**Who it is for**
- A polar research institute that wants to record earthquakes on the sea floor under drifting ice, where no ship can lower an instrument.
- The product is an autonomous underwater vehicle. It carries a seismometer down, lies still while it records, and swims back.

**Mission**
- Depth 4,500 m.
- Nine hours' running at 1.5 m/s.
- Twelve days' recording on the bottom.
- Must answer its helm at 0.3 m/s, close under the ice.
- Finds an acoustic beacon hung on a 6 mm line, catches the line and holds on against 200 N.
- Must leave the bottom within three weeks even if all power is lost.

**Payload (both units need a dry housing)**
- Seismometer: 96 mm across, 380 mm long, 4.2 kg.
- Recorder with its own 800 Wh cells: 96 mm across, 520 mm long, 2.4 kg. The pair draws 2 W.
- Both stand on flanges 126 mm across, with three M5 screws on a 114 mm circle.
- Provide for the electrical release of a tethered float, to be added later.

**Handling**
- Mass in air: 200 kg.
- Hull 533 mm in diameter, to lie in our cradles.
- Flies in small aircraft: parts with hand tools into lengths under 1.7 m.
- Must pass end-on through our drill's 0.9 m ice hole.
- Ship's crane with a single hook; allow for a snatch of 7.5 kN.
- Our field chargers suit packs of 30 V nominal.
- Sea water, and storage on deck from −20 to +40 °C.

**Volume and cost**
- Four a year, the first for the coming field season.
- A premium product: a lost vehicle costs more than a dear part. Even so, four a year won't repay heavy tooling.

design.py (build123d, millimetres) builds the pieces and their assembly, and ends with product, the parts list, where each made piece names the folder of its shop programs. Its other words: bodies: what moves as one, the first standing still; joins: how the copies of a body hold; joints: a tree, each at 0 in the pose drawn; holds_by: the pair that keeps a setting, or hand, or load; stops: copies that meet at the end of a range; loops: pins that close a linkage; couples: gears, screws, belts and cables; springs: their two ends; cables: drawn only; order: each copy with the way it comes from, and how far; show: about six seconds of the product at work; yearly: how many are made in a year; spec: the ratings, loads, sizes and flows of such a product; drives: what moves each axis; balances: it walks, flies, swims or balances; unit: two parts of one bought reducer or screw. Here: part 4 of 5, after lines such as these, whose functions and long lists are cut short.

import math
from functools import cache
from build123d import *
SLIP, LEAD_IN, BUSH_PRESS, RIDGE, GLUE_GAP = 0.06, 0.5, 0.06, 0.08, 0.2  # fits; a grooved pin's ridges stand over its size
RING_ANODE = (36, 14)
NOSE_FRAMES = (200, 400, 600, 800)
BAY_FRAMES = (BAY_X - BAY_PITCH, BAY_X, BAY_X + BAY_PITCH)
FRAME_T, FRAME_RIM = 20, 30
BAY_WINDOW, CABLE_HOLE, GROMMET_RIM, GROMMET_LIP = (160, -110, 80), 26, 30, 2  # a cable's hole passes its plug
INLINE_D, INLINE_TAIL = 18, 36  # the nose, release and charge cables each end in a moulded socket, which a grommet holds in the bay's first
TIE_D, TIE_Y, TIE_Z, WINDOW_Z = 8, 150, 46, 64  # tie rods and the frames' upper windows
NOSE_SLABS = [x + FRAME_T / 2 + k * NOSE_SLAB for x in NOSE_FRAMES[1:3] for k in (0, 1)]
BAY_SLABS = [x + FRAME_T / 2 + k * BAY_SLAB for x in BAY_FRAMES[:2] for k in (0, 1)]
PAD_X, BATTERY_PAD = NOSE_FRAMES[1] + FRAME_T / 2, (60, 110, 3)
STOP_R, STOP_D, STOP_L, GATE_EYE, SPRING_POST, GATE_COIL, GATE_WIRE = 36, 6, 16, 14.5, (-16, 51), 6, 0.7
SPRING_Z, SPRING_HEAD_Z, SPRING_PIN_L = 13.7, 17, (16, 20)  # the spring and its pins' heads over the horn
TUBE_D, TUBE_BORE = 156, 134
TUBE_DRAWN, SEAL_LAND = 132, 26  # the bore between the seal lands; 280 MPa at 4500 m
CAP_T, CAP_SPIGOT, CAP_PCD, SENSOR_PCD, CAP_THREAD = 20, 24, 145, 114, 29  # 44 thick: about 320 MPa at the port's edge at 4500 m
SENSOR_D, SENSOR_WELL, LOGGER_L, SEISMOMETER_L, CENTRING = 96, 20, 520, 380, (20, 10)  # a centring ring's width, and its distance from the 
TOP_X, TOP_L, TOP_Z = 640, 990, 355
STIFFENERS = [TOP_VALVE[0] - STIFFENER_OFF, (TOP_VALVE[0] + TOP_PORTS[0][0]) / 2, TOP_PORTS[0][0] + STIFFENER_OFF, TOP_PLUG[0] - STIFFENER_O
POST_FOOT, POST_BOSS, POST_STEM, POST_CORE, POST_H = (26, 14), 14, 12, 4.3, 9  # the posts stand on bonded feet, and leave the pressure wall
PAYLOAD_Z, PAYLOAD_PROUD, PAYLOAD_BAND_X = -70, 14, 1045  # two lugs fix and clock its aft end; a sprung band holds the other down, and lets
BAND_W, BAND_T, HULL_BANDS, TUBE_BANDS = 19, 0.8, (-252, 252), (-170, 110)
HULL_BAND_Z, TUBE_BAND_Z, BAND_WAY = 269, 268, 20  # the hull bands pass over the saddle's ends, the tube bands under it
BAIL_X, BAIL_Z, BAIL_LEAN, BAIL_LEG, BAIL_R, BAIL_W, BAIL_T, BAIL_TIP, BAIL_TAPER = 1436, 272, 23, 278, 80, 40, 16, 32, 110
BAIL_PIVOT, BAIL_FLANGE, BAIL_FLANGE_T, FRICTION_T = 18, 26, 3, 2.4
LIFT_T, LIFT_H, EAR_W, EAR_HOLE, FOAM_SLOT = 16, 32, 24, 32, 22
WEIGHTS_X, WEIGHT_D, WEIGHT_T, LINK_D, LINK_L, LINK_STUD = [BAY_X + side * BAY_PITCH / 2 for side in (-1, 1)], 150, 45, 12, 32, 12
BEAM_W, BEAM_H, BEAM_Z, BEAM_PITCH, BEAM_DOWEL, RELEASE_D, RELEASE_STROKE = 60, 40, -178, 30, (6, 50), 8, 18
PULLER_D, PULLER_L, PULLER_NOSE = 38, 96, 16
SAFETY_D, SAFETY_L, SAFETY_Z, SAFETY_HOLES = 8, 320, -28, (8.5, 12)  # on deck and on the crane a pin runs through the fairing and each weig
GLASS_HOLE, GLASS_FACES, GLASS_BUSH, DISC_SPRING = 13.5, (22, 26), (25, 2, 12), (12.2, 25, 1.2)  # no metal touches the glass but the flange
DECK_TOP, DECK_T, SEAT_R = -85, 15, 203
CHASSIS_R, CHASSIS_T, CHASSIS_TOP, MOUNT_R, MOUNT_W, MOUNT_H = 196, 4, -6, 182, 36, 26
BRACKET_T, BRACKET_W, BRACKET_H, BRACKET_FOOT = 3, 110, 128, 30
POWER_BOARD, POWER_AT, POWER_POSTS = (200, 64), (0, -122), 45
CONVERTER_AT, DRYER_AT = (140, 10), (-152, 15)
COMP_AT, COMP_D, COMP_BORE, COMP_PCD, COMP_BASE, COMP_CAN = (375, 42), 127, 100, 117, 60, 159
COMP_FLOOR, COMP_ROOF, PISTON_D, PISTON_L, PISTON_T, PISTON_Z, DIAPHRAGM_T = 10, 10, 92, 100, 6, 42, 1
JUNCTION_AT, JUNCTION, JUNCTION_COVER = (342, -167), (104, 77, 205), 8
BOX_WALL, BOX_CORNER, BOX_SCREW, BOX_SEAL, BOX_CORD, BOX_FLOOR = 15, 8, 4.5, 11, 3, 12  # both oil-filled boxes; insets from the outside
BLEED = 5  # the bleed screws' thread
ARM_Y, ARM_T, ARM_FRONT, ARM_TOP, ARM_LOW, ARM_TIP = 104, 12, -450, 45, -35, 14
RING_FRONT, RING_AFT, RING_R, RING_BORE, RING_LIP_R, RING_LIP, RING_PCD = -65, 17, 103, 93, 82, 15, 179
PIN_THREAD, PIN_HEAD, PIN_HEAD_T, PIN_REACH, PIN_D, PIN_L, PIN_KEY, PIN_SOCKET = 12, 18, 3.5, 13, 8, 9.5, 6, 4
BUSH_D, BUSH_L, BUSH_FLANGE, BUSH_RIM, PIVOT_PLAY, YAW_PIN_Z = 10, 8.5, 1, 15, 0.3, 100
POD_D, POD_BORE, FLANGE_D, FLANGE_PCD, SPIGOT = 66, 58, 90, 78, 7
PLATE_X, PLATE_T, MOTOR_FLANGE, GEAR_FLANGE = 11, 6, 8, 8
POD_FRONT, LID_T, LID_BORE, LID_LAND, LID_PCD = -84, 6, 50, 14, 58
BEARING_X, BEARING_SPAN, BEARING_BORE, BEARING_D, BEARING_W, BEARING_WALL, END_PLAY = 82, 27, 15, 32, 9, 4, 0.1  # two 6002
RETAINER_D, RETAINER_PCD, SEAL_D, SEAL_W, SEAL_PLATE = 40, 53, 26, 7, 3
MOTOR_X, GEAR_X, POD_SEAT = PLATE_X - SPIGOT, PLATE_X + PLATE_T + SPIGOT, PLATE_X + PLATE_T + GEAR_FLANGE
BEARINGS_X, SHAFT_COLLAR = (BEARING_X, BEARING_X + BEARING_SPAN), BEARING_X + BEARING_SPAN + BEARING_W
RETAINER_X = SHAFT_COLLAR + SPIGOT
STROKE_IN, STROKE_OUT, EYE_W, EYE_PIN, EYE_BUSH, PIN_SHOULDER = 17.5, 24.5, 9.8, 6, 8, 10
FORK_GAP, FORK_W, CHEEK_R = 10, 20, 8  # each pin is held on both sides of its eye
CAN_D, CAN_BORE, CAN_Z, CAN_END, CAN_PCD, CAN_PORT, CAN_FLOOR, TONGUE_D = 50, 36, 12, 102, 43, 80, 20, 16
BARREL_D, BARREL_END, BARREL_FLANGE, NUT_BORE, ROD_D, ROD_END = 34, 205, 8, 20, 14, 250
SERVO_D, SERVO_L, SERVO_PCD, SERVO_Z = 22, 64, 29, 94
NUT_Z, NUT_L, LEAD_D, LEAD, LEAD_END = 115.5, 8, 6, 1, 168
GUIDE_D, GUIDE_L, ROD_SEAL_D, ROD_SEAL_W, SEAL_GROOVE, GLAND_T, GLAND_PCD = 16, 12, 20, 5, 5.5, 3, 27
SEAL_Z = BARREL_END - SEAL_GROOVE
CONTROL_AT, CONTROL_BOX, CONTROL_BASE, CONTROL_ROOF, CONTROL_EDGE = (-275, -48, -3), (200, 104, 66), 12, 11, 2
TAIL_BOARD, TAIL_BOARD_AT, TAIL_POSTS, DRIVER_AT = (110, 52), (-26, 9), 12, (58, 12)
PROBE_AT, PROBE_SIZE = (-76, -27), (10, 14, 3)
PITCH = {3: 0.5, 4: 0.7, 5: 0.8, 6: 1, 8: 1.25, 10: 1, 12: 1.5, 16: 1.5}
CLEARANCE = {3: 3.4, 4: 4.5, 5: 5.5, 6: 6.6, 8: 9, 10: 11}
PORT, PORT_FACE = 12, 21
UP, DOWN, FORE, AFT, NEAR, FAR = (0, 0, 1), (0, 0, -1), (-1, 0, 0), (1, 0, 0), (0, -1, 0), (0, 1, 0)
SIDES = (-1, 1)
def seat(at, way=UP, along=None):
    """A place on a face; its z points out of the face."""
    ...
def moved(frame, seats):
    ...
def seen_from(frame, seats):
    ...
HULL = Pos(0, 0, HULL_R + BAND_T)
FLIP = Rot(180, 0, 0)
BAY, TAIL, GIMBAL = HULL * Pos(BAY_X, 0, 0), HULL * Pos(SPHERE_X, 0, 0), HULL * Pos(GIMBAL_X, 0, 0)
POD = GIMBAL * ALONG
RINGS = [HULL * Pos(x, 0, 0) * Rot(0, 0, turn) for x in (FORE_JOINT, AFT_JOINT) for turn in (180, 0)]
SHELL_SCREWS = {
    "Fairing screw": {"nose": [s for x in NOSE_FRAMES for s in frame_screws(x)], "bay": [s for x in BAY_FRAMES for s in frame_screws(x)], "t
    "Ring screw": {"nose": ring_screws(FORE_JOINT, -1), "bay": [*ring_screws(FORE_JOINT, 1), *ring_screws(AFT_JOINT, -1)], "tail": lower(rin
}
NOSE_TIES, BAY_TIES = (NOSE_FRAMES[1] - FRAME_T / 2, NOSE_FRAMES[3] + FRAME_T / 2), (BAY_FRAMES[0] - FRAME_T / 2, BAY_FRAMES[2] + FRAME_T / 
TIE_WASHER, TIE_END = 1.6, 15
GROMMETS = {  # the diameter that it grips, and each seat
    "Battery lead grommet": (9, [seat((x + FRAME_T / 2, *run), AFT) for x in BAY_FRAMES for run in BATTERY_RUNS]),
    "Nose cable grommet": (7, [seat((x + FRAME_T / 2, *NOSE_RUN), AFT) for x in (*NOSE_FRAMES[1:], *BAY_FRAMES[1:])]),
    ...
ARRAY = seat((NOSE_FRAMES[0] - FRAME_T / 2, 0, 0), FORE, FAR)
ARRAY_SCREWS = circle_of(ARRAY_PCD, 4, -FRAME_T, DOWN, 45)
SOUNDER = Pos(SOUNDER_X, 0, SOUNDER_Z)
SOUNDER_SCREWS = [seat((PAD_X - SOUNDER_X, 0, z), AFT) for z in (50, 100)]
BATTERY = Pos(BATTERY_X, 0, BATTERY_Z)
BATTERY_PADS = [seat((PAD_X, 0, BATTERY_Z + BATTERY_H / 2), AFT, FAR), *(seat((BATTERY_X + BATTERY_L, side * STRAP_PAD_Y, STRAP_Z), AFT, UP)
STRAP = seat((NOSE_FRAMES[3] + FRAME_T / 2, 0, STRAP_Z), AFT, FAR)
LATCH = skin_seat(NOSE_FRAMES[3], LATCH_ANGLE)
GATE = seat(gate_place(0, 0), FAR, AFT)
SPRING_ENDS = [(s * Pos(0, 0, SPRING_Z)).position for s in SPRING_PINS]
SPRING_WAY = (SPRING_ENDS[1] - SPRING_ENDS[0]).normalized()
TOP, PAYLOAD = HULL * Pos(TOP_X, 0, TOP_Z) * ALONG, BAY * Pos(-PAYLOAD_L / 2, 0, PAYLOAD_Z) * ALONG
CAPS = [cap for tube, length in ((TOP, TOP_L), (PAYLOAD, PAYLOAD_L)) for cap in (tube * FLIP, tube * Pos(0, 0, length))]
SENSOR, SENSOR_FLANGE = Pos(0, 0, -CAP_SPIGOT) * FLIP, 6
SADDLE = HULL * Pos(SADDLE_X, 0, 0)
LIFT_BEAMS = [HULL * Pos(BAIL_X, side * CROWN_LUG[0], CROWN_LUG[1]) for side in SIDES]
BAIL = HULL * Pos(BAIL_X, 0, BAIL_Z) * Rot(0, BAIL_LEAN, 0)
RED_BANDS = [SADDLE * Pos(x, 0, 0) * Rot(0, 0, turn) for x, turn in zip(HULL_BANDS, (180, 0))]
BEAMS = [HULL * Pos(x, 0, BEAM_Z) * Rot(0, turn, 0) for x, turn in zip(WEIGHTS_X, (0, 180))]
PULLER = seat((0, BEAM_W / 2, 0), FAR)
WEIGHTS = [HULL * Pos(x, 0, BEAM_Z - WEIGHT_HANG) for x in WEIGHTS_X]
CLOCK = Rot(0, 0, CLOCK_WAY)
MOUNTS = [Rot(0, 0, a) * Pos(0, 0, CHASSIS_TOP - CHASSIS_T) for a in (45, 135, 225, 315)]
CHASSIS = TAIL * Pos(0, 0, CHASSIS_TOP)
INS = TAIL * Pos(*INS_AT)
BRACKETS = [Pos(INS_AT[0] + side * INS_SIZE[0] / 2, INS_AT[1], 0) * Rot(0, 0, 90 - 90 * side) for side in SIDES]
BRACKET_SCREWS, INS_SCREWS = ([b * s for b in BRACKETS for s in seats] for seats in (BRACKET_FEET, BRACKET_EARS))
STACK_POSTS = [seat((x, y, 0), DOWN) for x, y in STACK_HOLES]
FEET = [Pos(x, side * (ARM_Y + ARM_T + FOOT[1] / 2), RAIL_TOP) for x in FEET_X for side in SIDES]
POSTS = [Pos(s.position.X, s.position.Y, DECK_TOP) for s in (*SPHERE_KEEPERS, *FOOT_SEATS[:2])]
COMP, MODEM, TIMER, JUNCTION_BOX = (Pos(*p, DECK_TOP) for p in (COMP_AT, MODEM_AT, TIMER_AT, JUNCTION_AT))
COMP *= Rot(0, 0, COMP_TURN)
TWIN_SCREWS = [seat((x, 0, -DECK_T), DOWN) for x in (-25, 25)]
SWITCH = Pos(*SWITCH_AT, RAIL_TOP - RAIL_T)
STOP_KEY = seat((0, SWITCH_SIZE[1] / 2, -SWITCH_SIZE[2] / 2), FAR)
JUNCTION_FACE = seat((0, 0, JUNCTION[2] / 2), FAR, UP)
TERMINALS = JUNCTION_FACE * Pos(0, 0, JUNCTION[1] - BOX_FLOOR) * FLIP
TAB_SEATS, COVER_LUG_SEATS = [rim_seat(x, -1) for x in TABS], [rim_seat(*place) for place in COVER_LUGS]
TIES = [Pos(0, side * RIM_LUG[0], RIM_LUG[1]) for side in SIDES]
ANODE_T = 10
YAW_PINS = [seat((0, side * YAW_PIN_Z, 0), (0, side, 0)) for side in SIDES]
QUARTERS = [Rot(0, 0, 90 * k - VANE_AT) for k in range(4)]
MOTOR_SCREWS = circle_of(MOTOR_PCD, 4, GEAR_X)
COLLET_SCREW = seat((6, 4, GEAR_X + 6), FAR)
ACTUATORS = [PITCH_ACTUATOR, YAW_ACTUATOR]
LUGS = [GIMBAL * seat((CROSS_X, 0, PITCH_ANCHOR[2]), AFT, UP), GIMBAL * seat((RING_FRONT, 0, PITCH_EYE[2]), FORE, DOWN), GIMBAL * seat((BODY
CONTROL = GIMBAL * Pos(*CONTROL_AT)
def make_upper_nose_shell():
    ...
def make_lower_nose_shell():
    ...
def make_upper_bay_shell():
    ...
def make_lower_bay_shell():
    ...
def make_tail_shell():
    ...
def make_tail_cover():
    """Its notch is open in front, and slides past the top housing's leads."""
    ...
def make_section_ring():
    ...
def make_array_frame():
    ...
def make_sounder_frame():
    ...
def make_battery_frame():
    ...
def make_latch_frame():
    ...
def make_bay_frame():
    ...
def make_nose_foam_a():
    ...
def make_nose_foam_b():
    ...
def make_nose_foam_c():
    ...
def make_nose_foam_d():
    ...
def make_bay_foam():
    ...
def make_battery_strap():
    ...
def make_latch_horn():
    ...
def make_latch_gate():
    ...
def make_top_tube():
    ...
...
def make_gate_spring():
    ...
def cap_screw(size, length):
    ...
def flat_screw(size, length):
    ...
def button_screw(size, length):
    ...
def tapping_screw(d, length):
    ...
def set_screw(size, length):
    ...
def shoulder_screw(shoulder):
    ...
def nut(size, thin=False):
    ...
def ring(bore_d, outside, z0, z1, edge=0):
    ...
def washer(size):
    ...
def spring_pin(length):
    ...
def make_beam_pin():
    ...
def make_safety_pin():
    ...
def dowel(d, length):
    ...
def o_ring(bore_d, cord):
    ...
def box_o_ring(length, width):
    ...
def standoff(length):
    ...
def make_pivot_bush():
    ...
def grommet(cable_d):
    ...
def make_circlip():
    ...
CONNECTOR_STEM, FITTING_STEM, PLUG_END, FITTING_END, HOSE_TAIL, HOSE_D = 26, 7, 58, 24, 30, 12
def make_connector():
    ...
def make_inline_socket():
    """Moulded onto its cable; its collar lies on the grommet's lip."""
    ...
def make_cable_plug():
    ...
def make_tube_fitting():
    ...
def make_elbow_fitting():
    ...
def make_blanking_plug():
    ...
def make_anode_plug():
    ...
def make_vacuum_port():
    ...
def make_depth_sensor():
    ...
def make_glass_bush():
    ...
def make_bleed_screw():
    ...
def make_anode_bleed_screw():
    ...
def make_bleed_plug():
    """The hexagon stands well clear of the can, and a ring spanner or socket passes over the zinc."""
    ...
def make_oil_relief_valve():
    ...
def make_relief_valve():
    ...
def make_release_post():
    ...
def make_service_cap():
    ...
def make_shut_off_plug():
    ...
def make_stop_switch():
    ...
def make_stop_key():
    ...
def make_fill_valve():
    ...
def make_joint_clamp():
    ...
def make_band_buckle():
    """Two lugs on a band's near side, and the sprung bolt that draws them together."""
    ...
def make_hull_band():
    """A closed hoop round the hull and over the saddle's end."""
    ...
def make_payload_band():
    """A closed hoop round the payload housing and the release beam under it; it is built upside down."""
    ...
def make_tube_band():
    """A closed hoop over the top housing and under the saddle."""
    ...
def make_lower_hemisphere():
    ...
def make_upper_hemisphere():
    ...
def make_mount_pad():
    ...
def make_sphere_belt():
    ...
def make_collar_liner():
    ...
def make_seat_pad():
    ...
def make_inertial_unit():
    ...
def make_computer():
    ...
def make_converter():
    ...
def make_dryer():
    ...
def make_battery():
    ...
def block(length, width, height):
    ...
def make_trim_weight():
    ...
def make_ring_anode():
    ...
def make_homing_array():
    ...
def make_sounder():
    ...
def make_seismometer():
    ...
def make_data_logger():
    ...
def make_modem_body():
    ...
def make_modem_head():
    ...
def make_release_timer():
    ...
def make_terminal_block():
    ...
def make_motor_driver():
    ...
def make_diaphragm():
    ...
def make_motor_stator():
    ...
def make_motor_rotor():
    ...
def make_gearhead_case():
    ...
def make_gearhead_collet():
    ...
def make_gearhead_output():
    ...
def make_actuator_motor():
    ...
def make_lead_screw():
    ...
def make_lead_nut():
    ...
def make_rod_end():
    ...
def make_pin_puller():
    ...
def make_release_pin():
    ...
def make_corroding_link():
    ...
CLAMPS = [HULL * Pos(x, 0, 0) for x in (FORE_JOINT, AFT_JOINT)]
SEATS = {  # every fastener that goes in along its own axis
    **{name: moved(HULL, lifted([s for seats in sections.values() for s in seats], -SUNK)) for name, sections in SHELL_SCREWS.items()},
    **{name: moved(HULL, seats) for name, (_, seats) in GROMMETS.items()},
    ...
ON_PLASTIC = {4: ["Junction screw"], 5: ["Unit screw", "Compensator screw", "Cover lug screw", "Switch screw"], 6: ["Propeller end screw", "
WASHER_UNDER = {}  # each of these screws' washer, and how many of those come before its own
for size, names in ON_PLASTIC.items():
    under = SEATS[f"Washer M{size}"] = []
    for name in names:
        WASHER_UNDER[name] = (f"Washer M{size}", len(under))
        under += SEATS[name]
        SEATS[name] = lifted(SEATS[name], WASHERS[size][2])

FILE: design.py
CAP_SCREW_SIZES = {
    "Clamp screw": (8, 50), "Collet screw": (3, 10), "Array screw": (6, 30), "Strap screw": (6, 20), "Latch screw": (6, 30), "Cap screw": (5, 30), "Sensor screw": (5, 16), "Sphere keeper screw": (6, 90), "Long cap screw": (5, 35), "Payload lug screw": (6, 35),
    "Beam screw": (6, 35), "Bracket screw, thread lock": (4, 10), "Stack screw": (3, 10), "Board screw": (3, 8), "Driver screw": (3, 8), "Deck screw": (6, 30), "Unit screw": (5, 25), "Compensator screw": (5, 80),
    "Junction screw": (4, 20), "Cover tab screw": (5, 20), "Post screw": (6, 55), "Foot screw": (6, 40), "Arm screw": (5, 25), "Base screw": (5, 20), "Controller screw": (4, 25), "Lug screw": (4, 16),
    "Can screw": (3, 16), "Actuator motor screw": (3, 10), "Gearhead screw": (3, 12), "Flange screw": (4, 20), "Thruster screw": (4, 35), "Lid screw": (3, 12), "Propeller end screw": (6, 40),
    "Yaw arm screw": (5, 20), "Anode screw": (5, 20), "Fore trim screw": (6, 35), "Aft trim screw": (6, 35), "Ring lug screw": (8, 25), "Gunwale tie screw": (6, 35), "Cover lug screw": (5, 35), "Tell-tale screw": (5, 8), "Switch screw": (5, 45),
}
FLAT_SCREW_SIZES = {"Fairing screw": (5, 20), "Ring screw": (5, 12), "Cover screw": (5, 16), "Sounder screw": (5, 30), "Motor screw": (3, 25), "Retainer screw": (4, 20), "Duct screw": (5, 20), "Gland screw": (3, 8)}
BUTTON_SCREW_SIZES = {"Bail screw": (10, 35)}
SCREW_KINDS = [("ISO4762", cap_screw, CAP_SCREW_SIZES), ("ISO10642", flat_screw, FLAT_SCREW_SIZES), ("ISO7380", button_screw, BUTTON_SCREW_SIZES)]


def fitted(name, shape=None):
    """The copies of a fastener, each on its seat."""
    shape = shape or next(make(*sizes[name]) for _, make, sizes in SCREW_KINDS if name in sizes)
    return [place * shape for place in SEATS[name]]


def tie_length(ends):
    return round(ends[1] - ends[0] + 2 * TIE_END)


if __name__ == "__main__":
    assembly = Compound(children=[
        HULL * make_upper_nose_shell(),  # Upper nose shell-1
        HULL * make_lower_nose_shell(),  # Lower nose shell-1
        BAY * make_upper_bay_shell(),  # Upper bay shell-1
        BAY * make_lower_bay_shell(),  # Lower bay shell-1
        TAIL * make_tail_shell(),  # Tail shell-1
        TAIL * make_tail_cover(),  # Tail cover-1
        *[place * make_section_ring() for place in RINGS],  # Section ring
        *[place * make_joint_clamp() for place in (CLAMPS[0], CLAMPS[0] * FLIP)],  # Fore joint clamp
        *[place * make_joint_clamp() for place in (CLAMPS[1], CLAMPS[1] * FLIP)],  # Aft joint clamp
        *fitted("Clamp screw"),  # Clamp screw
        *fitted("Clamp nut", nut(8)),  # Clamp nut
        *fitted("Joint dowel", dowel(6, 20)),  # Joint dowel
        *fitted("Ring anode", make_ring_anode()),  # Ring anode
        *fitted("Ring lug screw"),  # Ring lug screw
        *fitted("Fairing screw"),  # Fairing screw
        *fitted("Ring screw"),  # Ring screw
        *fitted("Cover screw"),  # Cover screw
        HULL * Pos(NOSE_FRAMES[0], 0, 0) * make_array_frame(),  # Array frame-1
        HULL * Pos(NOSE_FRAMES[1], 0, 0) * make_sounder_frame(),  # Sounder frame-1
        HULL * Pos(NOSE_FRAMES[2], 0, 0) * make_battery_frame(),  # Battery frame-1
        HULL * Pos(NOSE_FRAMES[3], 0, 0) * make_latch_frame(),  # Latch frame-1
        *[HULL * Pos(x, 0, 0) * make_bay_frame() for x in BAY_FRAMES],  # Bay frame
        HULL * Pos(NOSE_SLABS[0], 0, 0) * make_nose_foam_a(),  # Nose buoyancy block A-1
        HULL * Pos(NOSE_SLABS[1], 0, 0) * make_nose_foam_b(),  # Nose buoyancy block B-1
        HULL * Pos(NOSE_SLABS[2], 0, 0) * make_nose_foam_c(),  # Nose buoyancy block C-1
        HULL * Pos(NOSE_SLABS[3], 0, 0) * make_nose_foam_d(),  # Nose buoyancy block D-1
        *[HULL * Pos(x, 0, 0) * make_bay_foam() for x in BAY_SLABS],  # Bay buoyancy block
        *[HULL * seat((NOSE_TIES[1] + TIE_END, side * TIE_Y, TIE_Z), AFT) * ring(0, TIE_D, -tie_length(NOSE_TIES), 0, LEAD_IN) for side in SIDES],  # Nose tie rod
        *[HULL * seat((BAY_TIES[1] + TIE_END, side * TIE_Y, TIE_Z), AFT) * ring(0, TIE_D, -tie_length(BAY_TIES), 0, LEAD_IN) for side in SIDES],  # Bay tie rod
        *fitted("Tie washer", washer(TIE_D)),  # Tie washer
        *fitted("Washer M4", washer(4)),  # Washer M4
        *fitted("Washer M5", washer(5)),  # Washer M5
        *fitted("Washer M6", washer(6)),  # Washer M6
        *fitted("Tie nut", nut(TIE_D)),  # Tie nut
        *fitted("Battery lead grommet", grommet(GROMMETS["Battery lead grommet"][0])),  # Battery lead grommet
        *fitted("Nose cable grommet", grommet(GROMMETS["Nose cable grommet"][0])),  # Nose cable grommet
        *fitted("Charge lead grommet", grommet(GROMMETS["Charge lead grommet"][0])),  # Charge lead grommet
        *fitted("Release cable grommet", grommet(GROMMETS["Release cable grommet"][0])),  # Release cable grommet
        *fitted("Socket grommet", grommet(INLINE_D)),  # Socket grommet
        *fitted("Trim weight", make_trim_weight()),  # Trim weight
        *fitted("Fore trim screw"),  # Fore trim screw
        *fitted("Aft trim screw"),  # Aft trim screw
        HULL * ARRAY * make_homing_array(),  # Homing array-1
        *fitted("Array screw"),  # Array screw
        HULL * SOUNDER * make_sounder(),  # Echo sounder-1
        *fitted("Sounder screw"),  # Sounder screw
        *[HULL * place * block(*BATTERY_PAD) for place in BATTERY_PADS],  # Battery pad
        HULL * BATTERY * make_battery(),  # Battery-1
        HULL * STRAP * make_battery_strap(),  # Battery strap-1
        *fitted("Strap screw"),  # Strap screw
        HULL * LATCH * make_latch_horn(),  # Latch horn-1
        HULL * LATCH * GATE * make_latch_gate(),  # Latch gate-1
        HULL * LATCH * seat(SPRING_ENDS[0] + SPRING_WAY * 1.5, SPRING_WAY) * make_gate_spring(),  # Gate spring-1
        *fitted("Gate stop", dowel(STOP_D + RIDGE, STOP_L)),  # Gate stop
        *fitted("Gate lock nut", nut(5, thin=True)),  # Gate lock nut
        *fitted("Gate spring pin", spring_pin(SPRING_PIN_L[0])),  # Gate spring pin
        *fitted("Horn spring pin", spring_pin(SPRING_PIN_L[1])),  # Horn spring pin
        *fitted("Latch screw"),  # Latch screw
        TOP * make_top_tube(),  # Top housing tube-1
        *[TOP * Pos(0, 0, x - TOP_X) * make_port_stiffener() for x in STIFFENERS],  # Port stiffener
        PAYLOAD * make_payload_tube(),  # Payload housing tube-1
        CAPS[0] * make_end_cap(),  # Front end cap-1
        *[cap * make_end_cap() for cap in CAPS[1:]],  # End cap
        *[cap * Pos(0, 0, -CAP_SPIGOT / 2) * o_ring(TUBE_BORE - 5, 3) for cap in CAPS],  # Cap O-ring
        *fitted("Cap screw"),  # Cap screw
        *fitted("Long cap screw"),  # Long cap screw
        *fitted("Payload lug", make_payload_lug()),  # Payload lug
        *fitted("Payload lug screw"),  # Payload lug screw
        HULL * Pos(PAYLOAD_BAND_X, 0, PAYLOAD_Z) * FLIP * make_payload_band(),  # Payload band-1
        CAPS[0] * SENSOR * make_data_logger(),  # Data logger-1
        CAPS[3] * SENSOR * make_seismometer(),  # Seismometer-1
        *[cap * SENSOR * Pos(0, 0, length - CENTRING[1]) * ring(SENSOR_D, TUBE_DRAWN, -CENTRING[0], 0, 3) for cap, length in ((CAPS[0], LOGGER_L), (CAPS[3], SEISMOMETER_L))],  # Centring ring
        *fitted("Sensor screw"),  # Sensor screw
        *fitted("Blanking plug", make_blanking_plug()),  # Blanking plug
        *fitted("Anode plug", make_anode_plug()),  # Anode plug
        *fitted("Relief valve", make_relief_valve()),  # Relief valve
        *fitted("Post foot", make_post_foot()),  # Post foot
        *fitted("Release post", make_release_post()),  # Release post
        *fitted("Connector", make_connector()),  # Connector
        *fitted("In-line socket", make_inline_socket()),  # In-line socket
        *fitted("Cable plug", make_cable_plug()),  # Cable plug
        *fitted("Charge socket cap", make_cable_plug()),  # Charge socket cap
        *fitted("Tube fitting", make_tube_fitting()),  # Tube fitting
        *fitted("Elbow fitting", make_elbow_fitting()),  # Elbow fitting
        *fitted("Bleed screw", make_bleed_screw()),  # Bleed screw
        *fitted("Thruster bleed screw", make_anode_bleed_screw()),  # Thruster bleed screw
        *fitted("Actuator bleed plug", make_bleed_plug()),  # Actuator bleed plug
        *fitted("Oil relief valve", make_oil_relief_valve()),  # Oil relief valve
        *fitted("Sphere keeper", make_sphere_keeper()),  # Sphere keeper
        *fitted("Sphere keeper screw"),  # Sphere keeper screw
        SADDLE * make_saddle(),  # Saddle-1
        SADDLE * make_housing_key(),  # Housing key-1
        *[place * make_hull_band() for place in RED_BANDS],  # Hull band
        *[place * Rot(-8, 0, 0) * make_band_buckle() for place in RED_BANDS],  # Band buckle
        *[SADDLE * Pos(x, 0, TUBE_BAND_Z) * make_tube_band() for x in TUBE_BANDS],  # Tube band
        *[place * make_lifting_beam() for place in LIFT_BEAMS],  # Lifting beam
        *fitted("Lifting beam pin", make_beam_pin()),  # Lifting beam pin
        BAIL * make_bail(),  # Bail-1
        HULL * Pos(BAIL_X, 0, BAIL_Z) * make_bail_stop(),  # Bail stop-1
        *fitted("Bail friction washer", ring(BAIL_PIVOT, EAR_W, 0, FRICTION_T)),  # Bail friction washer
        *fitted("Bail sleeve", make_bail_sleeve()),  # Bail sleeve
        *fitted("Bail screw"),  # Bail screw
        *[place * make_release_beam() for place in BEAMS],  # Release beam
        *fitted("Beam dowel", dowel(*BEAM_DOWEL)),  # Beam dowel
        *fitted("Beam screw"),  # Beam screw
        *[place * make_drop_weight() for place in WEIGHTS],  # Drop weight
        *fitted("Corroding link", make_corroding_link()),  # Corroding link
        *fitted("Safety pin", make_safety_pin()),  # Safety pin
        *[place * PULLER * make_pin_puller() for place in BEAMS],  # Pin puller
        *[place * PULLER * make_release_pin() for place in BEAMS],  # Release pin
        TAIL * make_near_gunwale(),  # Near gunwale-1
        TAIL * make_far_gunwale(),  # Far gunwale-1
        *[TAIL * place * make_gunwale_tie() for place in TIES],  # Gunwale tie
        *fitted("Gunwale tie screw"),  # Gunwale tie screw
        TAIL * make_deck(),  # Deck-1
        *[TAIL * place * make_deck_post() for place in POSTS],  # Deck post
        *fitted("Deck screw"),  # Deck screw
        *[TAIL * place * make_cover_tab() for place in TAB_SEATS],  # Cover tab
        *fitted("Cover tab screw"),  # Cover tab screw
        *fitted("Cover lug", make_cover_lug()),  # Cover lug
        *fitted("Cover lug screw"),  # Cover lug screw

        *fitted("Service cap", make_service_cap()),  # Service cap
        *fitted("Shut-off plug", make_shut_off_plug()),  # Shut-off plug
        TAIL * SWITCH * make_stop_switch(),  # Stop switch-1
        TAIL * SWITCH * STOP_KEY * make_stop_key(),  # Stop key-1
        *fitted("Switch screw"),  # Switch screw
        *fitted("Fill valve", make_fill_valve()),  # Fill valve
        TAIL * make_seat_pad(),  # Seat pad-1
        TAIL * make_lower_hemisphere(),  # Lower hemisphere-1
        TAIL * make_upper_hemisphere(),  # Upper hemisphere-1
        TAIL * make_sphere_belt(),  # Sphere equator band-1
        TAIL * CLOCK * make_sphere_key(),  # Sphere key-1
        TAIL * make_sphere_collar(),  # Sphere collar-1
        TAIL * make_collar_liner(),  # Collar liner-1
        *fitted("Depth sensor", make_depth_sensor()),  # Depth sensor
        *fitted("Penetrator bush", make_glass_bush()),  # Penetrator bush
        *fitted("Penetrator spring", ring(*DISC_SPRING[:2], 0, DISC_SPRING[2])),  # Penetrator spring
        *fitted("Vacuum port", make_vacuum_port()),  # Vacuum port
        *fitted("Penetrator nut", nut(12)),  # Penetrator nut
        *[TAIL * place * make_chassis_mount() for place in MOUNTS],  # Chassis mount
        *[TAIL * place * make_mount_pad() for place in MOUNTS],  # Mount pad
        CHASSIS * make_chassis(),  # Chassis-1
        *fitted("Chassis screw", tapping_screw(4.2, 16)),  # Chassis screw
        *[CHASSIS * place * make_ins_bracket() for place in BRACKETS],  # Inertial unit bracket
        INS * make_inertial_unit(),  # Inertial unit-1
        CHASSIS * Pos(0, 0, -CHASSIS_T) * FLIP * make_computer(),  # Computer-1
        CHASSIS * Pos(*CONVERTER_AT, 0) * make_converter(),  # Converter-1
        CHASSIS * Pos(*DRYER_AT, 0) * make_dryer(),  # Desiccant can-1
        CHASSIS * Pos(*POWER_AT, POWER_POSTS) * make_power_board(),  # Power board-1
        *fitted("Bracket screw, thread lock"),  # Bracket screw, thread lock
        *fitted("Stack screw"),  # Stack screw
        *fitted("Long standoff", standoff(POWER_POSTS)),  # Long standoff
        *fitted("Short standoff", standoff(TAIL_POSTS)),  # Short standoff
        *fitted("Board screw"),  # Board screw
        TAIL * COMP * make_compensator_base(),  # Compensator base-1
        TAIL * COMP * make_diaphragm(),  # Rolling diaphragm-1
        TAIL * COMP * Pos(0, 0, PISTON_Z) * make_compensator_piston(),  # Compensator piston-1
        TAIL * COMP * Pos(0, 0, PISTON_Z + PISTON_T) * make_compensator_spring(),  # Compensator spring-1
        TAIL * COMP * Pos(0, 0, COMP_BASE) * make_compensator_can(),  # Compensator can-1
        *fitted("Compensator screw"),  # Compensator screw
        *fitted("Tell-tale screw"),  # Tell-tale screw
        TAIL * MODEM * make_modem_body(),  # Acoustic modem-1
        TAIL * MODEM * make_modem_head(),  # Modem transducer-1
        TAIL * TIMER * make_release_timer(),  # Release timer-1
        TAIL * JUNCTION_BOX * make_junction_box(),  # Junction box-1
        TAIL * JUNCTION_BOX * JUNCTION_FACE * make_junction_cover(),  # Junction cover-1
        TAIL * JUNCTION_BOX * JUNCTION_FACE * Pos(0, 0, BOX_CORD / 4) * box_o_ring(JUNCTION[2], JUNCTION[0]),  # Junction O-ring-1
        TAIL * JUNCTION_BOX * TERMINALS * make_terminal_block(),  # Terminal block-1
        *fitted("Terminal screw", tapping_screw(2.9, 13)),  # Terminal screw
        *fitted("Junction screw"),  # Junction screw
        *fitted("Unit screw"),  # Unit screw
        *[GIMBAL * Pos(0, side * (ARM_Y + ARM_T / 2), 0) * make_frame_arm() for side in SIDES],  # Frame arm
        GIMBAL * make_cross_plate(),  # Cross plate-1
        *[GIMBAL * place * make_frame_foot() for place in FEET],  # Frame foot
        *fitted("Tail anode", ring(CLEARANCE[5], 30, -ANODE_T, 0, 2)),  # Tail anode
        *fitted("Anode screw"),  # Anode screw
        *fitted("Arm screw"),  # Arm screw
        *fitted("Foot screw"),  # Foot screw
        *fitted("Post screw"),  # Post screw
        CONTROL * make_controller_base(),  # Controller base-1
        CONTROL * make_controller_cover(),  # Controller cover-1
        CONTROL * Pos(0, 0, -BOX_CORD / 4) * box_o_ring(*CONTROL_BOX[:2]),  # Controller O-ring-1
        CONTROL * Pos(*TAIL_BOARD_AT, TAIL_POSTS) * make_tail_board(),  # Tail controller board-1
        CONTROL * Pos(*DRIVER_AT, 0) * make_motor_driver(),  # Motor driver-1
        CONTROL * Pos(*PROBE_AT, 0) * block(*PROBE_SIZE),  # Leak probe-1
        *fitted("Driver screw"),  # Driver screw
        *fitted("Controller screw"),  # Controller screw
        *fitted("Base screw"),  # Base screw
        POD * make_gimbal_ring(),  # Gimbal ring-1
        POD * make_inner_body(),  # Inner body-1
        *fitted("Pivot pin", make_pivot_pin()),  # Pivot pin
        *fitted("Pivot bush", make_pivot_bush()),  # Pivot bush
        GIMBAL * make_yaw_arm(),  # Yaw support arm-1
        *[place * make_actuator_lug() for place in LUGS],  # Actuator lug
        *fitted("Lug screw"),  # Lug screw
        *fitted("Yaw arm screw"),  # Yaw arm screw
        *fitted("Shoulder screw", shoulder_screw(PIN_SHOULDER)),  # Shoulder screw
        *fitted("Clevis screw", shoulder_screw(FORK_W)),  # Clevis screw
        *fitted("Clevis nut", nut(5)),  # Clevis nut
        *fitted("Eye bush", ring(EYE_PIN, EYE_BUSH + BUSH_PRESS, -EYE_W, 0, 0.3)),  # Eye bush
        *[place * make_actuator_can() for place in ACTUATORS],  # Actuator can
        *[place * make_actuator_barrel() for place in ACTUATORS],  # Actuator barrel
        *[place * make_actuator_rod() for place in ACTUATORS],  # Actuator rod
        *[place * make_actuator_motor() for place in ACTUATORS],  # Actuator motor
        *[place * make_lead_screw() for place in ACTUATORS],  # Lead screw
        *[place * make_lead_nut() for place in ACTUATORS],  # Lead nut
        *[place * make_rod_end() for place in ACTUATORS],  # Rod end
        *[place * Pos(0, 0, ROD_END) * nut(6) for place in ACTUATORS],  # Rod end nut
        *[place * Pos(0, 0, SEAL_Z) * ring(ROD_D, GUIDE_D + BUSH_PRESS, -GUIDE_L, 0, 0.3) for place in ACTUATORS],  # Rod guide bush
        *[place * Pos(0, 0, BARREL_END) * ring(ROD_D - 0.9, ROD_SEAL_D + 0.3, -ROD_SEAL_W, 0, 0.5) for place in ACTUATORS],  # Rod seal
        *[place * make_rod_gland() for place in ACTUATORS],  # Rod gland
        *fitted("Gland screw"),  # Gland screw
        *[place * Pos(0, 0, (SERVO_Z + CAN_END) / 2) * o_ring(CAN_BORE - 2.5, 1.5) for place in ACTUATORS],  # Actuator O-ring
        *fitted("Can screw"),  # Can screw
        *fitted("Actuator motor screw"),  # Actuator motor screw
        POD * make_interface_plate(),  # Interface plate-1
        POD * make_motor_housing(),  # Motor housing-1
        POD * make_motor_lid(),  # Motor lid-1
        POD * make_gear_housing(),  # Gear housing-1
        POD * make_bearing_retainer(),  # Bearing retainer-1
        POD * make_seal_retainer(),  # Seal retainer-1
        POD * make_motor_stator(),  # Thruster motor stator-1
        POD * make_motor_rotor(),  # Thruster motor rotor-1
        POD * make_gearhead_case(),  # Gearhead case-1
        POD * make_gearhead_collet(),  # Gearhead collet-1
        POD * make_gearhead_output(),  # Gearhead output-1
        POD * make_propeller_shaft(),  # Propeller shaft-1
        *[POD * Pos(0, 0, x) * ring(BEARING_BORE, 20.4, 0, BEARING_W) for x in BEARINGS_X],  # Bearing inner ring
        *[POD * Pos(0, 0, x) * ring(20.6, BEARING_D, 0, BEARING_W, 0.3) for x in BEARINGS_X],  # Bearing outer ring
        POD * make_bearing_spacer(),  # Bearing spacer-1
        POD * make_circlip(),  # Circlip-1
        POD * Pos(0, 0, RETAINER_X) * ring(BEARING_BORE - 0.3, SEAL_D + 0.1, 0, SEAL_W, 0.5),  # Shaft seal-1
        *[POD * Pos(0, 0, z) * o_ring(POD_BORE - 3, 2) for z in (PLATE_X - SPIGOT / 2, GEAR_X - SPIGOT / 2)],  # Plate O-ring
        POD * Pos(0, 0, POD_FRONT + SPIGOT / 2) * o_ring(LID_BORE - 3, 2),  # Lid O-ring-1
        POD * Pos(0, 0, RETAINER_X - SPIGOT / 2) * o_ring(RETAINER_D - 3, 2),  # Retainer O-ring-1
        *fitted("Motor screw"),  # Motor screw
        *fitted("Collet screw"),  # Collet screw
        *fitted("Gearhead screw"),  # Gearhead screw
        *fitted("Flange screw"),  # Flange screw
        *fitted("Thruster screw"),  # Thruster screw
        *fitted("Lid screw"),  # Lid screw
        *fitted("Retainer screw"),  # Retainer screw
        *[POD * place * make_duct_quarter() for place in QUARTERS],  # Duct quarter
        *fitted("Duct screw"),  # Duct screw
        POD * make_propeller(),  # Propeller-1
        POD * make_propeller_sleeve(),  # Propeller sleeve-1
        *fitted("Propeller set screw", set_screw(5, 20)),  # Propeller set screw
        *fitted("Propeller end screw"),  # Propeller end screw
    ])


# ================================================================ product
def made(folder, material, finish, **more):
    return {"folder": folder, "material": material, "finish": finish, **more}


def unit(name, grams, finish, material="stainless steel 316", threads=(), **more):
    return {"bought": name, "grams": grams, "finish": finish, "material": material, **({"threads": list(threads)} if threads else {}), **more}


def thread(place, size, start, end, male=False, pitch=None):
    """A thread between two depths under a seat."""
    return {"male": male, "d": size, "pitch": pitch or PITCH[size], "from": list((place * Pos(0, 0, -start)).position), "to": list((place * Pos(0, 0, -end)).position)}


def threads(places, size, start, end):
    return [thread(place, size, start, end) for place in places]


def stem(length, size=PORT):
    return [thread(Pos(), size, 0, length, male=True)]


def copies(name, *numbers):
    return [f"{name}-{n}" for n in numbers or range(1, len(SEATS[name]) + 1)]


def span(first, last):
    return range(first, last + 1)


def point(frame, *at):
    return [round(v, 3) for v in (frame * Pos(*at)).position]


def way(frame, direction=UP):
    return [round(v, 6) for v in (frame * Pos(*direction)).position - frame.position]


def put(names, direction=UP, travel=100):
    return [{"put": [names] if isinstance(names, str) else list(names), "from": list(direction), "travel": travel}]


def drive_in(name, *numbers, travel=60):
    """Steps that fit these copies of a fastener after their washers, those that share a direction together."""
    numbers, steps, first = numbers or span(1, len(SEATS[name])), {}, []
    if name in WASHER_UNDER:
        under, before = WASHER_UNDER[name]
        first = drive_in(under, *(before + n for n in numbers), travel=15)
    for n in numbers:
        steps.setdefault(tuple(v + 0.0 for v in way(SEATS[name][n - 1])), []).append(f"{name}-{n}")
    return first + [step for direction, names in steps.items() for step in put(names, direction, travel)]


def stretched(names, how="opened"):
    return [{"put": [names] if isinstance(names, str) else list(names), "in_place": how}]


def group(name, *steps):
    return [{"group": name, "steps": [step for some in steps for step in some]}]


def shell_screws(section, side):
    steps = []
    for name, sections in SHELL_SCREWS.items():
        rows = [(owner, s) for owner, seats in sections.items() for s in seats]
        steps += drive_in(name, *(n for n, (owner, s) in enumerate(rows, 1) if owner == section and s.position.Z * side > 0), travel=30)
    return steps


def wet_plugs(*numbers):
    return [*drive_in("Connector", *numbers, travel=30), *drive_in("Cable plug", *numbers, travel=20)]


def under_glass_steps(*numbers):
    return [step for name in ("Penetrator bush", "Penetrator spring", "Penetrator nut") for step in drive_in(name, *numbers, travel=30)]


def ring_group(n):
    return group(f"ring {n}", put(f"Section ring-{n}"), drive_in("Ring anode", n, travel=15), drive_in("Ring lug screw", n, travel=35))


def actuator_steps(n, name):
    out, back = way(ACTUATORS[n - 1]), way(ACTUATORS[n - 1], DOWN)
    return [
        *group(f"{name} rod", put(f"Actuator rod-{n}"), put(f"Lead nut-{n}", back, 20)),
        *group(f"{name} actuator", put(f"Actuator barrel-{n}"), stretched(f"Actuator O-ring-{n}"), put(f"Rod guide bush-{n}", out, 25), put(f"Rod seal-{n}", out, 10),
               put(f"Rod gland-{n}", out, 10), drive_in("Gland screw", *span(3 * n - 2, 3 * n), travel=12), put(f"@{name} rod", back, 170),
               put([f"Actuator motor-{n}", f"Lead screw-{n}"], back, 90), drive_in("Actuator motor screw", 2 * n - 1, 2 * n, travel=80), put(f"Actuator can-{n}", back, 90), drive_in("Can screw", *span(4 * n - 3, 4 * n), travel=20),
               drive_in("Tube fitting", n, travel=15), drive_in("Actuator bleed plug", n, travel=15), drive_in("Eye bush", n, travel=15)),
        *group(f"{name} eye", put(f"Rod end-{n}"), put(f"Rod end nut-{n}", back, 20)),
    ]


def housing_steps(name, tube, caps, rings, sensor, centring, sensor_screws, screws, *inside):
    """caps: the one that carries the sensor, then the other, each with the way it comes from."""
    (first, first_way), (second, second_way) = caps
    return [
        *group(f"{name} cap", put(first), stretched(rings[0]), put(sensor, second_way, 20), drive_in("Sensor screw", *sensor_screws, travel=20), put(centring, second_way, 35)),
        *group(f"{name} plain cap", put(second), stretched(rings[1])),
        *group(name, put(tube), *inside, put(f"@{name} cap", first_way, 560), put(f"@{name} plain cap", second_way, 30), drive_in("Cap screw", *screws, travel=35)),
    ]


YELLOW, BLACK, WHITE, STEEL = "#f0b90f plastic", "#1b1b1d plastic", "#e9e9e4 plastic", "stainless steel"
ANODISED, CHARCOAL, OLIVE, RED = (f"{dye} anodised aluminium" for dye in ("#17171a", "#232327", "#6f7a70", "#c4202b"))
BLUE, BUFF = "#1e1a4e paint", "#e8dcc0 plastic"
AL, AL_SHEET, AL_HARD, SS, POM = "aluminium 6061-T6", "aluminium 5052-H32", "aluminium 7075-T6", "stainless steel 316", "acetal (POM)"
MOTOR = "brushless DC motor 30 V 200 W 4000 rpm 0.5 N m with Hall sensors, runs in oil at 600 bar"
GEARHEAD = "planetary gearbox NEMA 17, 10:1, 14.7 N m, collet input, hexagon output"
SPINDLE = "lead screw drive: DC gear motor 24 V 20 W 10:1 with magnetic encoder, thrust bearing, self-locking lead screw 6 x 1 and bronze nut, 410 N at 13 mm/s, runs in oil at 600 bar"
PULLER_NAME = "oil-filled pin puller: DC gear motor 24 V 12 W with lead screw and end switches, 300 N at 9 mm/s, stroke 18, 6000 m"
MODEM_NAME = "acoustic modem and transponder 24 V 10 W, listens on its own protected cell, with wake and release outputs, 6000 m"
SWITCH_NAME = "potted two-pole magnetic stop switch 50 V 0.5 A, closed while its snap-in key is in, 6000 m"
HULL_BAND = "spring-loaded T-bolt band clamp 19 wide, red sleeve; 1000 N after 20 mm of spring"
SYNTACTIC = "syntactic foam for 4500 m, 0.52 kg a litre"

PIECES = {
    "Upper nose shell": made("upper_nose_shell", "ABS", YELLOW),
    "Lower nose shell": made("lower_nose_shell", "ABS", YELLOW),
    "Upper bay shell": made("upper_bay_shell", "ABS", YELLOW),
    "Lower bay shell": made("lower_bay_shell", "ABS", YELLOW),
    "Tail shell": made("tail_shell", "ABS", YELLOW),
    "Tail cover": made("tail_cover", "ABS", YELLOW),
    "Section ring": made("section_ring", AL, ANODISED),
    "Array frame": made("array_frame", "HDPE", BLACK),
    "Sounder frame": made("sounder_frame", "HDPE", BLACK),
    "Battery frame": made("battery_frame", "HDPE", BLACK),
    "Latch frame": made("latch_frame", "HDPE", BLACK),
    "Bay frame": made("bay_frame", "HDPE", BLACK),
    **{f"Nose buoyancy block {k}": made(f"nose_foam_{k.lower()}", "foam", BUFF, grade=SYNTACTIC) for k in "ABCD"},
    "Bay buoyancy block": made("bay_foam", "foam", BUFF, grade=SYNTACTIC),
    "Battery strap": made("battery_strap", AL_SHEET, "aluminium"),
    "Latch horn": made("latch_horn", SS, STEEL),
    "Latch gate": made("latch_gate", "phosphor bronze", "bronze"),
    "Gate spring": made("gate_spring", "stainless steel 304", STEEL),
    "Top housing tube": made("top_tube", AL_HARD, CHARCOAL),
    "Payload housing tube": made("payload_tube", AL_HARD, ANODISED),
    "Port stiffener": made("port_stiffener", AL_HARD, "aluminium"),
    "Front end cap": made("end_cap", AL_HARD, "aluminium"),
    "End cap": made("end_cap", AL_HARD, CHARCOAL),
    "Sphere keeper": made("sphere_keeper", "phosphor bronze", "bronze"),
    "Sphere collar": made("sphere_collar", "PVC", BLACK),
    "Sphere key": made("sphere_key", "PA12", BLACK),
    "Payload lug": made("payload_lug", AL, ANODISED),
    "Saddle": made("saddle", "HDPE", "#45433f plastic"),
    "Bail": made("bail", AL, "aluminium"),
    "Bail sleeve": made("bail_sleeve", SS, STEEL),
    "Lifting beam": made("lifting_beam", AL, ANODISED),
    "Release beam": made("release_beam", POM, BLACK),
    "Drop weight": made("drop_weight", "mild steel S235", "zinc steel"),
    "Near gunwale": made("near_gunwale", "HDPE", BLACK),
    "Far gunwale": made("far_gunwale", "HDPE", BLACK),
    "Gunwale tie": made("gunwale_tie", AL, ANODISED),
    "Deck": made("deck", "HDPE", BLACK),
    "Deck post": made("deck_post", AL, ANODISED),
    "Cover tab": made("cover_tab", SS, STEEL),
    "Cover lug": made("cover_lug", POM, BLACK),
    "Chassis mount": made("chassis_mount", "PA12", WHITE),
    "Chassis": made("chassis", AL_SHEET, "aluminium"),
    "Inertial unit bracket": made("ins_bracket", AL_SHEET, "aluminium"),
    "Power board": made("power_board", "FR4", "green"),
    "Tail controller board": made("tail_board", "FR4", "green"),
    "Compensator base": made("compensator_base", POM, WHITE),
    "Compensator can": made("compensator_can", POM, "#d5dade plastic"),
    "Compensator piston": made("compensator_piston", POM, WHITE),
    "Compensator spring": made("compensator_spring", "stainless steel 304", STEEL),
    "Junction box": made("junction_box", POM, WHITE),
    "Junction cover": made("junction_cover", "PVC", "#5f6650 plastic"),
    "Controller base": made("controller_base", AL, "aluminium"),
    "Controller cover": made("controller_cover", POM, WHITE),
    "Frame arm": made("frame_arm", AL, RED, threads=[thread(seat((0, ARM_T / 2, 0), FAR), PIN_THREAD, 0, ARM_T, pitch=1)]),
    "Cross plate": made("cross_plate", AL, OLIVE),
    "Frame foot": made("frame_foot", POM, BLACK),
    "Gimbal ring": made("gimbal_ring", AL, ANODISED, threads=[thread(p, PIN_THREAD, 0, YAW_PIN_Z - RING_BORE, pitch=1) for p in YAW_PINS]),
    "Inner body": made("inner_body", POM, WHITE),
    "Pivot pin": made("pivot_pin", SS, STEEL, threads=[thread(Pos(), PIN_THREAD, 2, PIN_REACH, male=True, pitch=1)]),
    "Yaw support arm": made("yaw_arm", AL, "aluminium"),
    "Actuator lug": made("actuator_lug", SS, STEEL),
    "Actuator can": made("actuator_can", AL, CHARCOAL),
    "Actuator barrel": made("actuator_barrel", AL, CHARCOAL),
    "Actuator rod": made("actuator_rod", SS, STEEL),
    "Rod gland": made("rod_gland", POM, BLACK),
    "Interface plate": made("interface_plate", AL, ANODISED),
    "Motor housing": made("motor_housing", AL, ANODISED),
    "Motor lid": made("motor_lid", AL, ANODISED),
    "Gear housing": made("gear_housing", AL, ANODISED),
    "Bearing retainer": made("bearing_retainer", AL, ANODISED),
    "Seal retainer": made("seal_retainer", POM, BLACK),
    "Propeller shaft": made("propeller_shaft", SS, STEEL),
    "Propeller sleeve": made("propeller_sleeve", SS, STEEL),
    "Bearing spacer": made("bearing_spacer", SS, STEEL),
    "Duct quarter": made("duct_quarter", "PA12", BLUE),
    "Propeller": made("propeller", "PA12", BLUE),
    "Post foot": made("post_foot", "PA12", BLACK),
    "Housing key": made("housing_key", "PA12", BLACK),
    "Bail stop": made("bail_stop", "PA12", BLACK),
    # Screws, pivot pins and lead nuts go into metal with thread lock, and dowels with retaining compound. Threads and the seats of anodes are masked from the anodising, so the screws bond the aluminium to its zinc.
    **{name: {"bought": f"{standard} M{size}x{length}", "material": SS, "finish": STEEL} for standard, _, sizes in SCREW_KINDS for name, (size, length) in sizes.items()},
    **{name: {"bought": "ISO10642 M{}x{}".format(*FLAT_SCREW_SIZES[name]), "material": SS, "finish": "blackened steel"} for name in (*SHELL_SCREWS, "Cover screw")},
    **{name: {"bought": "ISO4762 M{}x{}".format(*CAP_SCREW_SIZES[name]), "material": SS, "finish": "blackened steel"} for name in ("Gunwale tie screw", "Cover lug screw")},
    **{name: {"bought": size, "material": SS, "finish": STEEL} for name, size in {
        "Joint dowel": "ISO2338 6x20", "Beam dowel": "ISO2338 6x50", "Gate lock nut": "ISO4035 M5", "Clevis nut": "ISO7040 M5", "Tie washer": f"ISO7089 M{TIE_D}", **{f"Washer M{size}": f"ISO7089 M{size}" for size in ON_PLASTIC}, "Tie nut": f"ISO7040 M{TIE_D}", "Clamp nut": "ISO7040 M8", "Penetrator nut": "ISO4035 M12x1.5", "Rod end nut": "ISO4035 M6",
        "Nose tie rod": f"ROD M{TIE_D}x{tie_length(NOSE_TIES)}", "Bay tie rod": f"ROD M{TIE_D}x{tie_length(BAY_TIES)}", "Chassis screw": "TAPPING 4.2x16", "Terminal screw": "TAPPING 2.9x13", "Propeller set screw": "ISO4026 M5x20"}.items()},
    **{name: {"bought": f"ORING {size}"} for name, size in {"Cap O-ring": "129x3", "Actuator O-ring": "33.5x1.5", "Plate O-ring": "55x2", "Lid O-ring": "47x2", "Retainer O-ring": "37x2"}.items()},
    "Junction O-ring": unit("O-ring 158 x 3 NBR, laid in a rectangular groove", 5, "black rubber", "rubber NBR"),
    "Controller O-ring": unit("O-ring 155 x 3 NBR, laid in a rectangular groove", 5, "black rubber", "rubber NBR"),
    "Bearing inner ring": {"bought": "BEARING 6002"},
    "Bearing outer ring": {"bought": "BEARING 6002"},
    "Gate stop": unit("grooved pin ISO 8740 6 x 16", 3, STEEL),
    "Lifting beam pin": unit("half-length grooved pin ISO 8745 8 x 40", 16, STEEL),
    "Safety pin": unit("ball-detent pin 8 x 320 with knob, pulled before the dive", 135, STEEL),
    "Gate spring pin": unit("round-head grooved pin ISO 8746 3 x 16", 1, STEEL),
    "Horn spring pin": unit("round-head grooved pin ISO 8746 3 x 20", 1, STEEL),
    "Battery pad": unit("self-adhesive EPDM pad, 3 thick", 25, "black rubber", "rubber EPDM"),
    "Mount pad": unit("EPDM sponge pad, 4 thick", 2, "black rubber", "rubber EPDM"),
    "Collar liner": unit("self-adhesive EPDM strip 20 x 2.5", 70, "black rubber", "rubber EPDM"),
    "Centring ring": unit("self-adhesive EPDM sponge strip 20 x 18", 22, "black rubber", "rubber EPDM"),
    "Bail friction washer": unit("self-adhesive EPDM friction washer 18 x 24 x 2.4", 1, "black rubber", "rubber EPDM"),
    "Penetrator bush": unit("flanged nylon bush 12 x 13.4 x 12, flange 25 x 2", 1, WHITE, "PA6"),
    "Penetrator spring": unit("disc spring DIN 2093 B 25 x 12.2 x 0.9, 1.6 high when free", 3, STEEL, "stainless spring steel 301"),
    **{name: unit(f"split rubber grommet {CABLE_HOLE} x {FRAME_T}, grips a cable of {d}", 13 if d < 10 else 7, "black rubber", "rubber EPDM") for name, (d, _) in GROMMETS.items()},
    "Trim weight": unit("coated lead trim weight 130 x 50 x 9", 650, "#55585c paint", "lead"),
    "Tail anode": unit("zinc disc anode 30 x 10", 48, "zinc", "zinc"),
    "Ring anode": unit("zinc disc anode 36 x 14, tapped M8", 95, "zinc", "zinc", [thread(Pos(0, 0, RING_ANODE[1]), 8, 0, RING_ANODE[1])]),
    "Anode plug": unit("blanking plug M12x1.5 with face O-ring and zinc anode", 62, "zinc", threads=stem(10)),
    "Leak probe": unit("self-adhesive leak probe, two electrodes", 2, "#b3262b plastic", "PA6"),
    "Circlip": unit("circlip DIN 471 15 x 1", 1, STEEL, flexible=True),
    "Shaft seal": unit("rotary shaft seal 15 x 26 x 7 FKM", 5, "black rubber", "rubber FKM"),
    "Rod seal": unit("U-cup rod seal 14 x 20 x 5 NBR", 2, "black rubber", "rubber NBR"),
    "Rod guide bush": unit("polymer plain bearing 14 x 16 x 12", 1, "#d8c88a plastic", POM),
    "Pivot bush": unit("flanged polymer plain bearing 8 x 10 x 9.5, water lubricated", 1, "#d8c88a plastic", POM),
    "Eye bush": unit("polymer plain bearing 6 x 8 x 9.8, water lubricated", 1, "#d8c88a plastic", POM),
    **{name: unit(f"shoulder screw ISO 7379 6 x {length} M5", grams, STEEL, threads=[thread(Pos(), 5, length, length + 9.5, male=True)]) for name, length, grams in (("Shoulder screw", PIN_SHOULDER, 6), ("Clevis screw", FORK_W, 8))},
    "Rod end": unit("bronze rod end ISO 12240-4 K, M6 male, bore 6", 18, "bronze", "phosphor bronze", threads=[thread(Pos(0, 0, ROD_END), 6, -14, 10, male=True)]),
    "Long standoff": unit("hexagon standoff M3 x 45 male-female", 8, STEEL, threads=[*stem(6, 3), thread(Pos(0, 0, POWER_POSTS), 3, 0, 8)]),
    "Short standoff": unit("hexagon standoff M3 x 12 male-female", 2, STEEL, threads=[*stem(6, 3), thread(Pos(0, 0, TAIL_POSTS), 3, 0, 8)]),
    "Fore joint clamp": unit("half of a two-bolt aluminium V-band clamp 533, grey", 450, "#9a9c9e anodised aluminium", AL_HARD),
    "Aft joint clamp": unit("half of a two-bolt aluminium V-band clamp 533, black", 450, ANODISED, AL_HARD),
    "Hull band": unit(HULL_BAND, 200, "#8f0f1c plastic", flexible=True),
    "Band buckle": unit(HULL_BAND, 65, STEEL),
    **{name: unit("spring-loaded T-bolt band clamp 19 wide, black rubber coat; 1000 N after 12 mm of spring", 125, "#202024 paint", flexible=True) for name in ("Tube band", "Payload band")},
    "Connector": unit("wet-mate bulkhead connector 600 V 30 A with face O-ring, 6000 m", 50, STEEL, threads=[*stem(CONNECTOR_STEM), thread(Pos(), 16, -30, -14, male=True)]),
    "In-line socket": unit("wet-mate in-line socket 600 V 30 A, moulded onto its cable, 6000 m", 30, BLACK, "TPU", [thread(Pos(), 16, -30, -14, male=True)]),
    "Cable plug": unit("wet-mate keyed cable plug with locking sleeve", 25, "#a3181f plastic", POM, [thread(Pos(), 16, -30, -14)]),
    "Charge socket cap": unit("wet-mate dummy plug with locking sleeve", 25, BLACK, POM, [thread(Pos(), 16, -30, -14)]),
    "Tube fitting": unit(f"tube fitting M12x1.5 with face O-ring, for hose of {HOSE_D} x 9", 12, "#7d8486 plastic", POM, stem(FITTING_STEM)),
    "Elbow fitting": unit(f"swivel elbow fitting M12x1.5 with face O-ring, for hose of {HOSE_D} x 9", 14, "#7d8486 plastic", POM, stem(FITTING_STEM)),
    "Bleed screw": unit("bleed screw M5 with face O-ring", 3, STEEL, threads=stem(2 * BLEED, BLEED)),
    "Thruster bleed screw": unit("bleed screw M5 with face O-ring and zinc anode", 20, "zinc", threads=stem(8, BLEED)),
    "Actuator bleed plug": unit("bleed plug M12x1.5 with face O-ring and zinc anode", 29, "zinc", threads=stem(FITTING_STEM)),
    "Oil relief valve": unit("oil relief valve M12x1.5 with face O-ring, opens 70 kPa over the sea", 14, "#26262a plastic", POM, stem(10)),
    "Depth sensor": unit("depth sensor 600 bar 24 V 0.3 W with serial output, M12x1.5 stem with face O-ring", 110, STEEL, "titanium grade 2", stem(CONNECTOR_STEM)),
    "Blanking plug": unit("blanking plug M12x1.5 with face O-ring", 15, "blackened steel", threads=stem(10)),
    "Vacuum port": unit("vacuum port M12x1.5 with face O-ring", 25, STEEL, "titanium grade 2", stem(CONNECTOR_STEM)),
    "Relief valve": unit("pressure relief valve M12x1.5 with face O-ring", 70, STEEL, "titanium grade 2", stem(10)),
    "Release post": unit("insulated burn-wire terminal post with thread-forming M5 stem, for the float's tether", 12, STEEL, threads=[thread(Pos(), 5, 0, POST_STEM, male=True, pitch=-PITCH[5])]),
    "Service cap": unit("Ethernet socket with its sealing cap", 40, WHITE, POM, stem(18)),
    "Shut-off plug": unit("deck shut-off switch plug, in the pack's enable wire", 70, WHITE, POM, stem(18)),
    "Stop switch": unit(SWITCH_NAME, 120, BLACK, "PVC"),
    "Stop key": unit(SWITCH_NAME, 30, "#c4202b plastic", POM),
    "Fill valve": unit("oil fill valve with cap and hose tail", 35, "#d6c81e plastic", POM, stem(18)),
    "Lower hemisphere": unit("17 inch glass instrument sphere 432 x 14, drilled lower half, 6700 m", 8550, "clear", "glass"),
    "Upper hemisphere": unit("17 inch glass instrument sphere 432 x 14, drilled upper half, 6700 m", 8550, "clear", "glass"),
    "Sphere equator band": unit("moulded equator band for a 17 inch sphere, 24 wide, over butyl sealing tape", 240, "black rubber", "rubber EPDM"),
    "Seat pad": unit("EPDM edge trim", 200, "black rubber", "rubber EPDM"),
    "Inertial unit": unit("laser-gyro inertial navigation unit 24 V 15 W", 2600, "#33363d paint", AL, threads(seen_from(INS, moved(CHASSIS, INS_SCREWS)), 4, BRACKET_T, BRACKET_T + 10)),
    "Computer": unit("PC/104 computer stack 5 V 12 W with serial, logging and modem cards", 450, "#1d5a35 plastic", "FR4", threads(STACK_POSTS, 3, 0, 8)),
    "Converter": unit("isolated DC-DC converter, 30 V to 24 V 100 W, with heat sink", 160, "#3d6fb0 paint", AL, threads([seat((0, y, 0), DOWN) for y in (-25, 25)], 4, 0, 8)),
    "Desiccant can": unit("desiccant canister 44 x 70", 80, WHITE, "PP", threads([FLIP], 4, 0, 8)),
    "Battery": unit("pressure-tolerant lithium polymer battery 30 V 68 Ah 2040 Wh with protection board, thermistors and fuse", 27000, "#33343a anodised aluminium", AL),
    "Homing array": unit("USBL homing hydrophone array 24 V 4 W, 6000 m", 1900, BLACK, "titanium grade 2", threads(ARRAY_SCREWS, 6, FRAME_T, FRAME_T + 14)),
    "Echo sounder": unit("echo sounder 24 V 3 W, 6000 m", 1100, BLACK, "titanium grade 2", threads(SOUNDER_SCREWS, 5, FRAME_T, FRAME_T + 12)),
    "Seismometer": unit("broadband three-axis seismometer 24 V 1 W, self-levelling", 4200, STEEL),
    "Data logger": unit("seismic data logger 24 V 1 W with clock, sensor supply and its own protected lithium primary cells, 800 Wh", 2400, "aluminium", AL),
    "Acoustic modem": unit(MODEM_NAME, 1500, "#2a2a2e paint", AL, threads(TWIN_SCREWS, 5, DECK_T, DECK_T + 12)),
    "Modem transducer": unit(MODEM_NAME, 400, "#8f9570 plastic", "TPU"),
    "Release timer": unit("potted release timer with its own protected cell, arming input and two outputs 24 V 2 A, 6000 m", 1100, "#33373b plastic", "PVC", threads(TWIN_SCREWS, 5, DECK_T, DECK_T + 12)),
    "Terminal block": unit("terminal block, 8 ways, 30 A", 70, "#c9a227 plastic", "PA6"),
    "Motor driver": unit("pressure-tolerant opto-isolated three-phase motor driver 5 to 40 V 30 A, ceramic capacitors and resonator only, runs in oil at 600 bar, with settable current limit, pulse-width command", 55, "#b3262b plastic", AL),
    "Rolling diaphragm": unit("rolling diaphragm 100 x 92, beaded flange, NBR", 25, "black rubber", "rubber NBR"),
    "Thruster motor stator": unit(MOTOR, 480, "#2f3033 paint", threads=threads(MOTOR_SCREWS, 3, GEAR_X - MOTOR_X, GEAR_X - MOTOR_X + 6)),
    "Thruster motor rotor": unit(MOTOR, 230, STEEL),
    "Gearhead case": unit(GEARHEAD, 260, STEEL),
    "Gearhead collet": unit(GEARHEAD, 70, STEEL, threads=threads([COLLET_SCREW], 3, 4.5, 13)),
    "Gearhead output": unit(GEARHEAD, 120, STEEL),
    "Actuator motor": unit(SPINDLE, 150, "#2f3033 paint"),
    "Lead screw": unit(SPINDLE, 20, STEEL),
    "Lead nut": unit(SPINDLE, 22, "bronze", "phosphor bronze", [thread(Pos(0, 0, NUT_Z + NUT_L), 10, 0, -NUT_L, male=True)]),
    "Pin puller": unit(PULLER_NAME, 420, STEEL, threads=stem(PULLER_NOSE, 16)),
    "Release pin": unit(PULLER_NAME, 40, STEEL),
    "Corroding link": unit("galvanic timed release link M8 with acetal eye and magnesium waist, parts after 14 days in the sea", 9, "#b9bcbf plastic", POM, stem(LINK_STUD, 8)),
}


def actuator_bodies(n, name):
    return {
        f"{name} actuator": [*(f"{piece}-{n}" for piece in ("Actuator can", "Actuator barrel", "Actuator motor", "Rod guide bush", "Rod seal", "Rod gland", "Actuator O-ring", "Actuator bleed plug", "Eye bush")), f"Tube fitting-{n}",
                             *copies("Gland screw", *span(3 * n - 2, 3 * n)), *copies("Can screw", *span(4 * n - 3, 4 * n)), *copies("Actuator motor screw", 2 * n - 1, 2 * n)],
        f"{name} rod": [f"{piece}-{n}" for piece in ("Actuator rod", "Lead nut", "Rod end", "Rod end nut")],
        f"{name} screw": [f"Lead screw-{n}"],
    }


def actuator_joints(place, name, base):
    """The stroke's range is the actuator's own, from stop to stop; steering takes less of it."""
    return [
        {"name": f"{name} actuator swing", "type": "hinge", "on": base, "moves": f"{name} actuator", "at": point(place, 0, 0, 0), "axis": way(place, FAR)},
        {"name": f"{name} stroke", "type": "slide", "on": f"{name} actuator", "moves": f"{name} rod", "at": point(place, 0, 0, BARREL_END), "axis": way(place), "range": [-STROKE_IN, STROKE_OUT]},
        {"name": f"{name} screw", "type": "hinge", "on": f"{name} actuator", "moves": f"{name} screw", "at": point(place, 0, 0, SERVO_Z), "axis": way(place)},
    ]

def drop_joints(n, name):
    at = point(BEAMS[n - 1], 0, 0, 0)
    return [
        {"name": f"{name} release", "type": "slide", "on": "hull", "moves": f"{name} pin", "at": at, "axis": FAR, "range": [0, RELEASE_STROKE]},
        {"name": f"{name} weight drop", "type": "slide", "on": "hull", "moves": f"{name} weight", "at": at, "axis": DOWN, "range": [0, 100], "after": {f"{name} release": RELEASE_STROKE}, "comes_out": True,
         "holds_by": [f"Release pin-{n}", f"Corroding link-{n}"]},
        {"name": f"{name} safety pin", "type": "slide", "on": "hull", "moves": f"{name} safety pin", "at": point(SEATS["Safety pin"][n - 1], 0, 0, 0), "axis": NEAR, "range": [0, SAFETY_L], "loose": True},
    ]


DROPS = [(1, "abort"), (2, "anchor")]
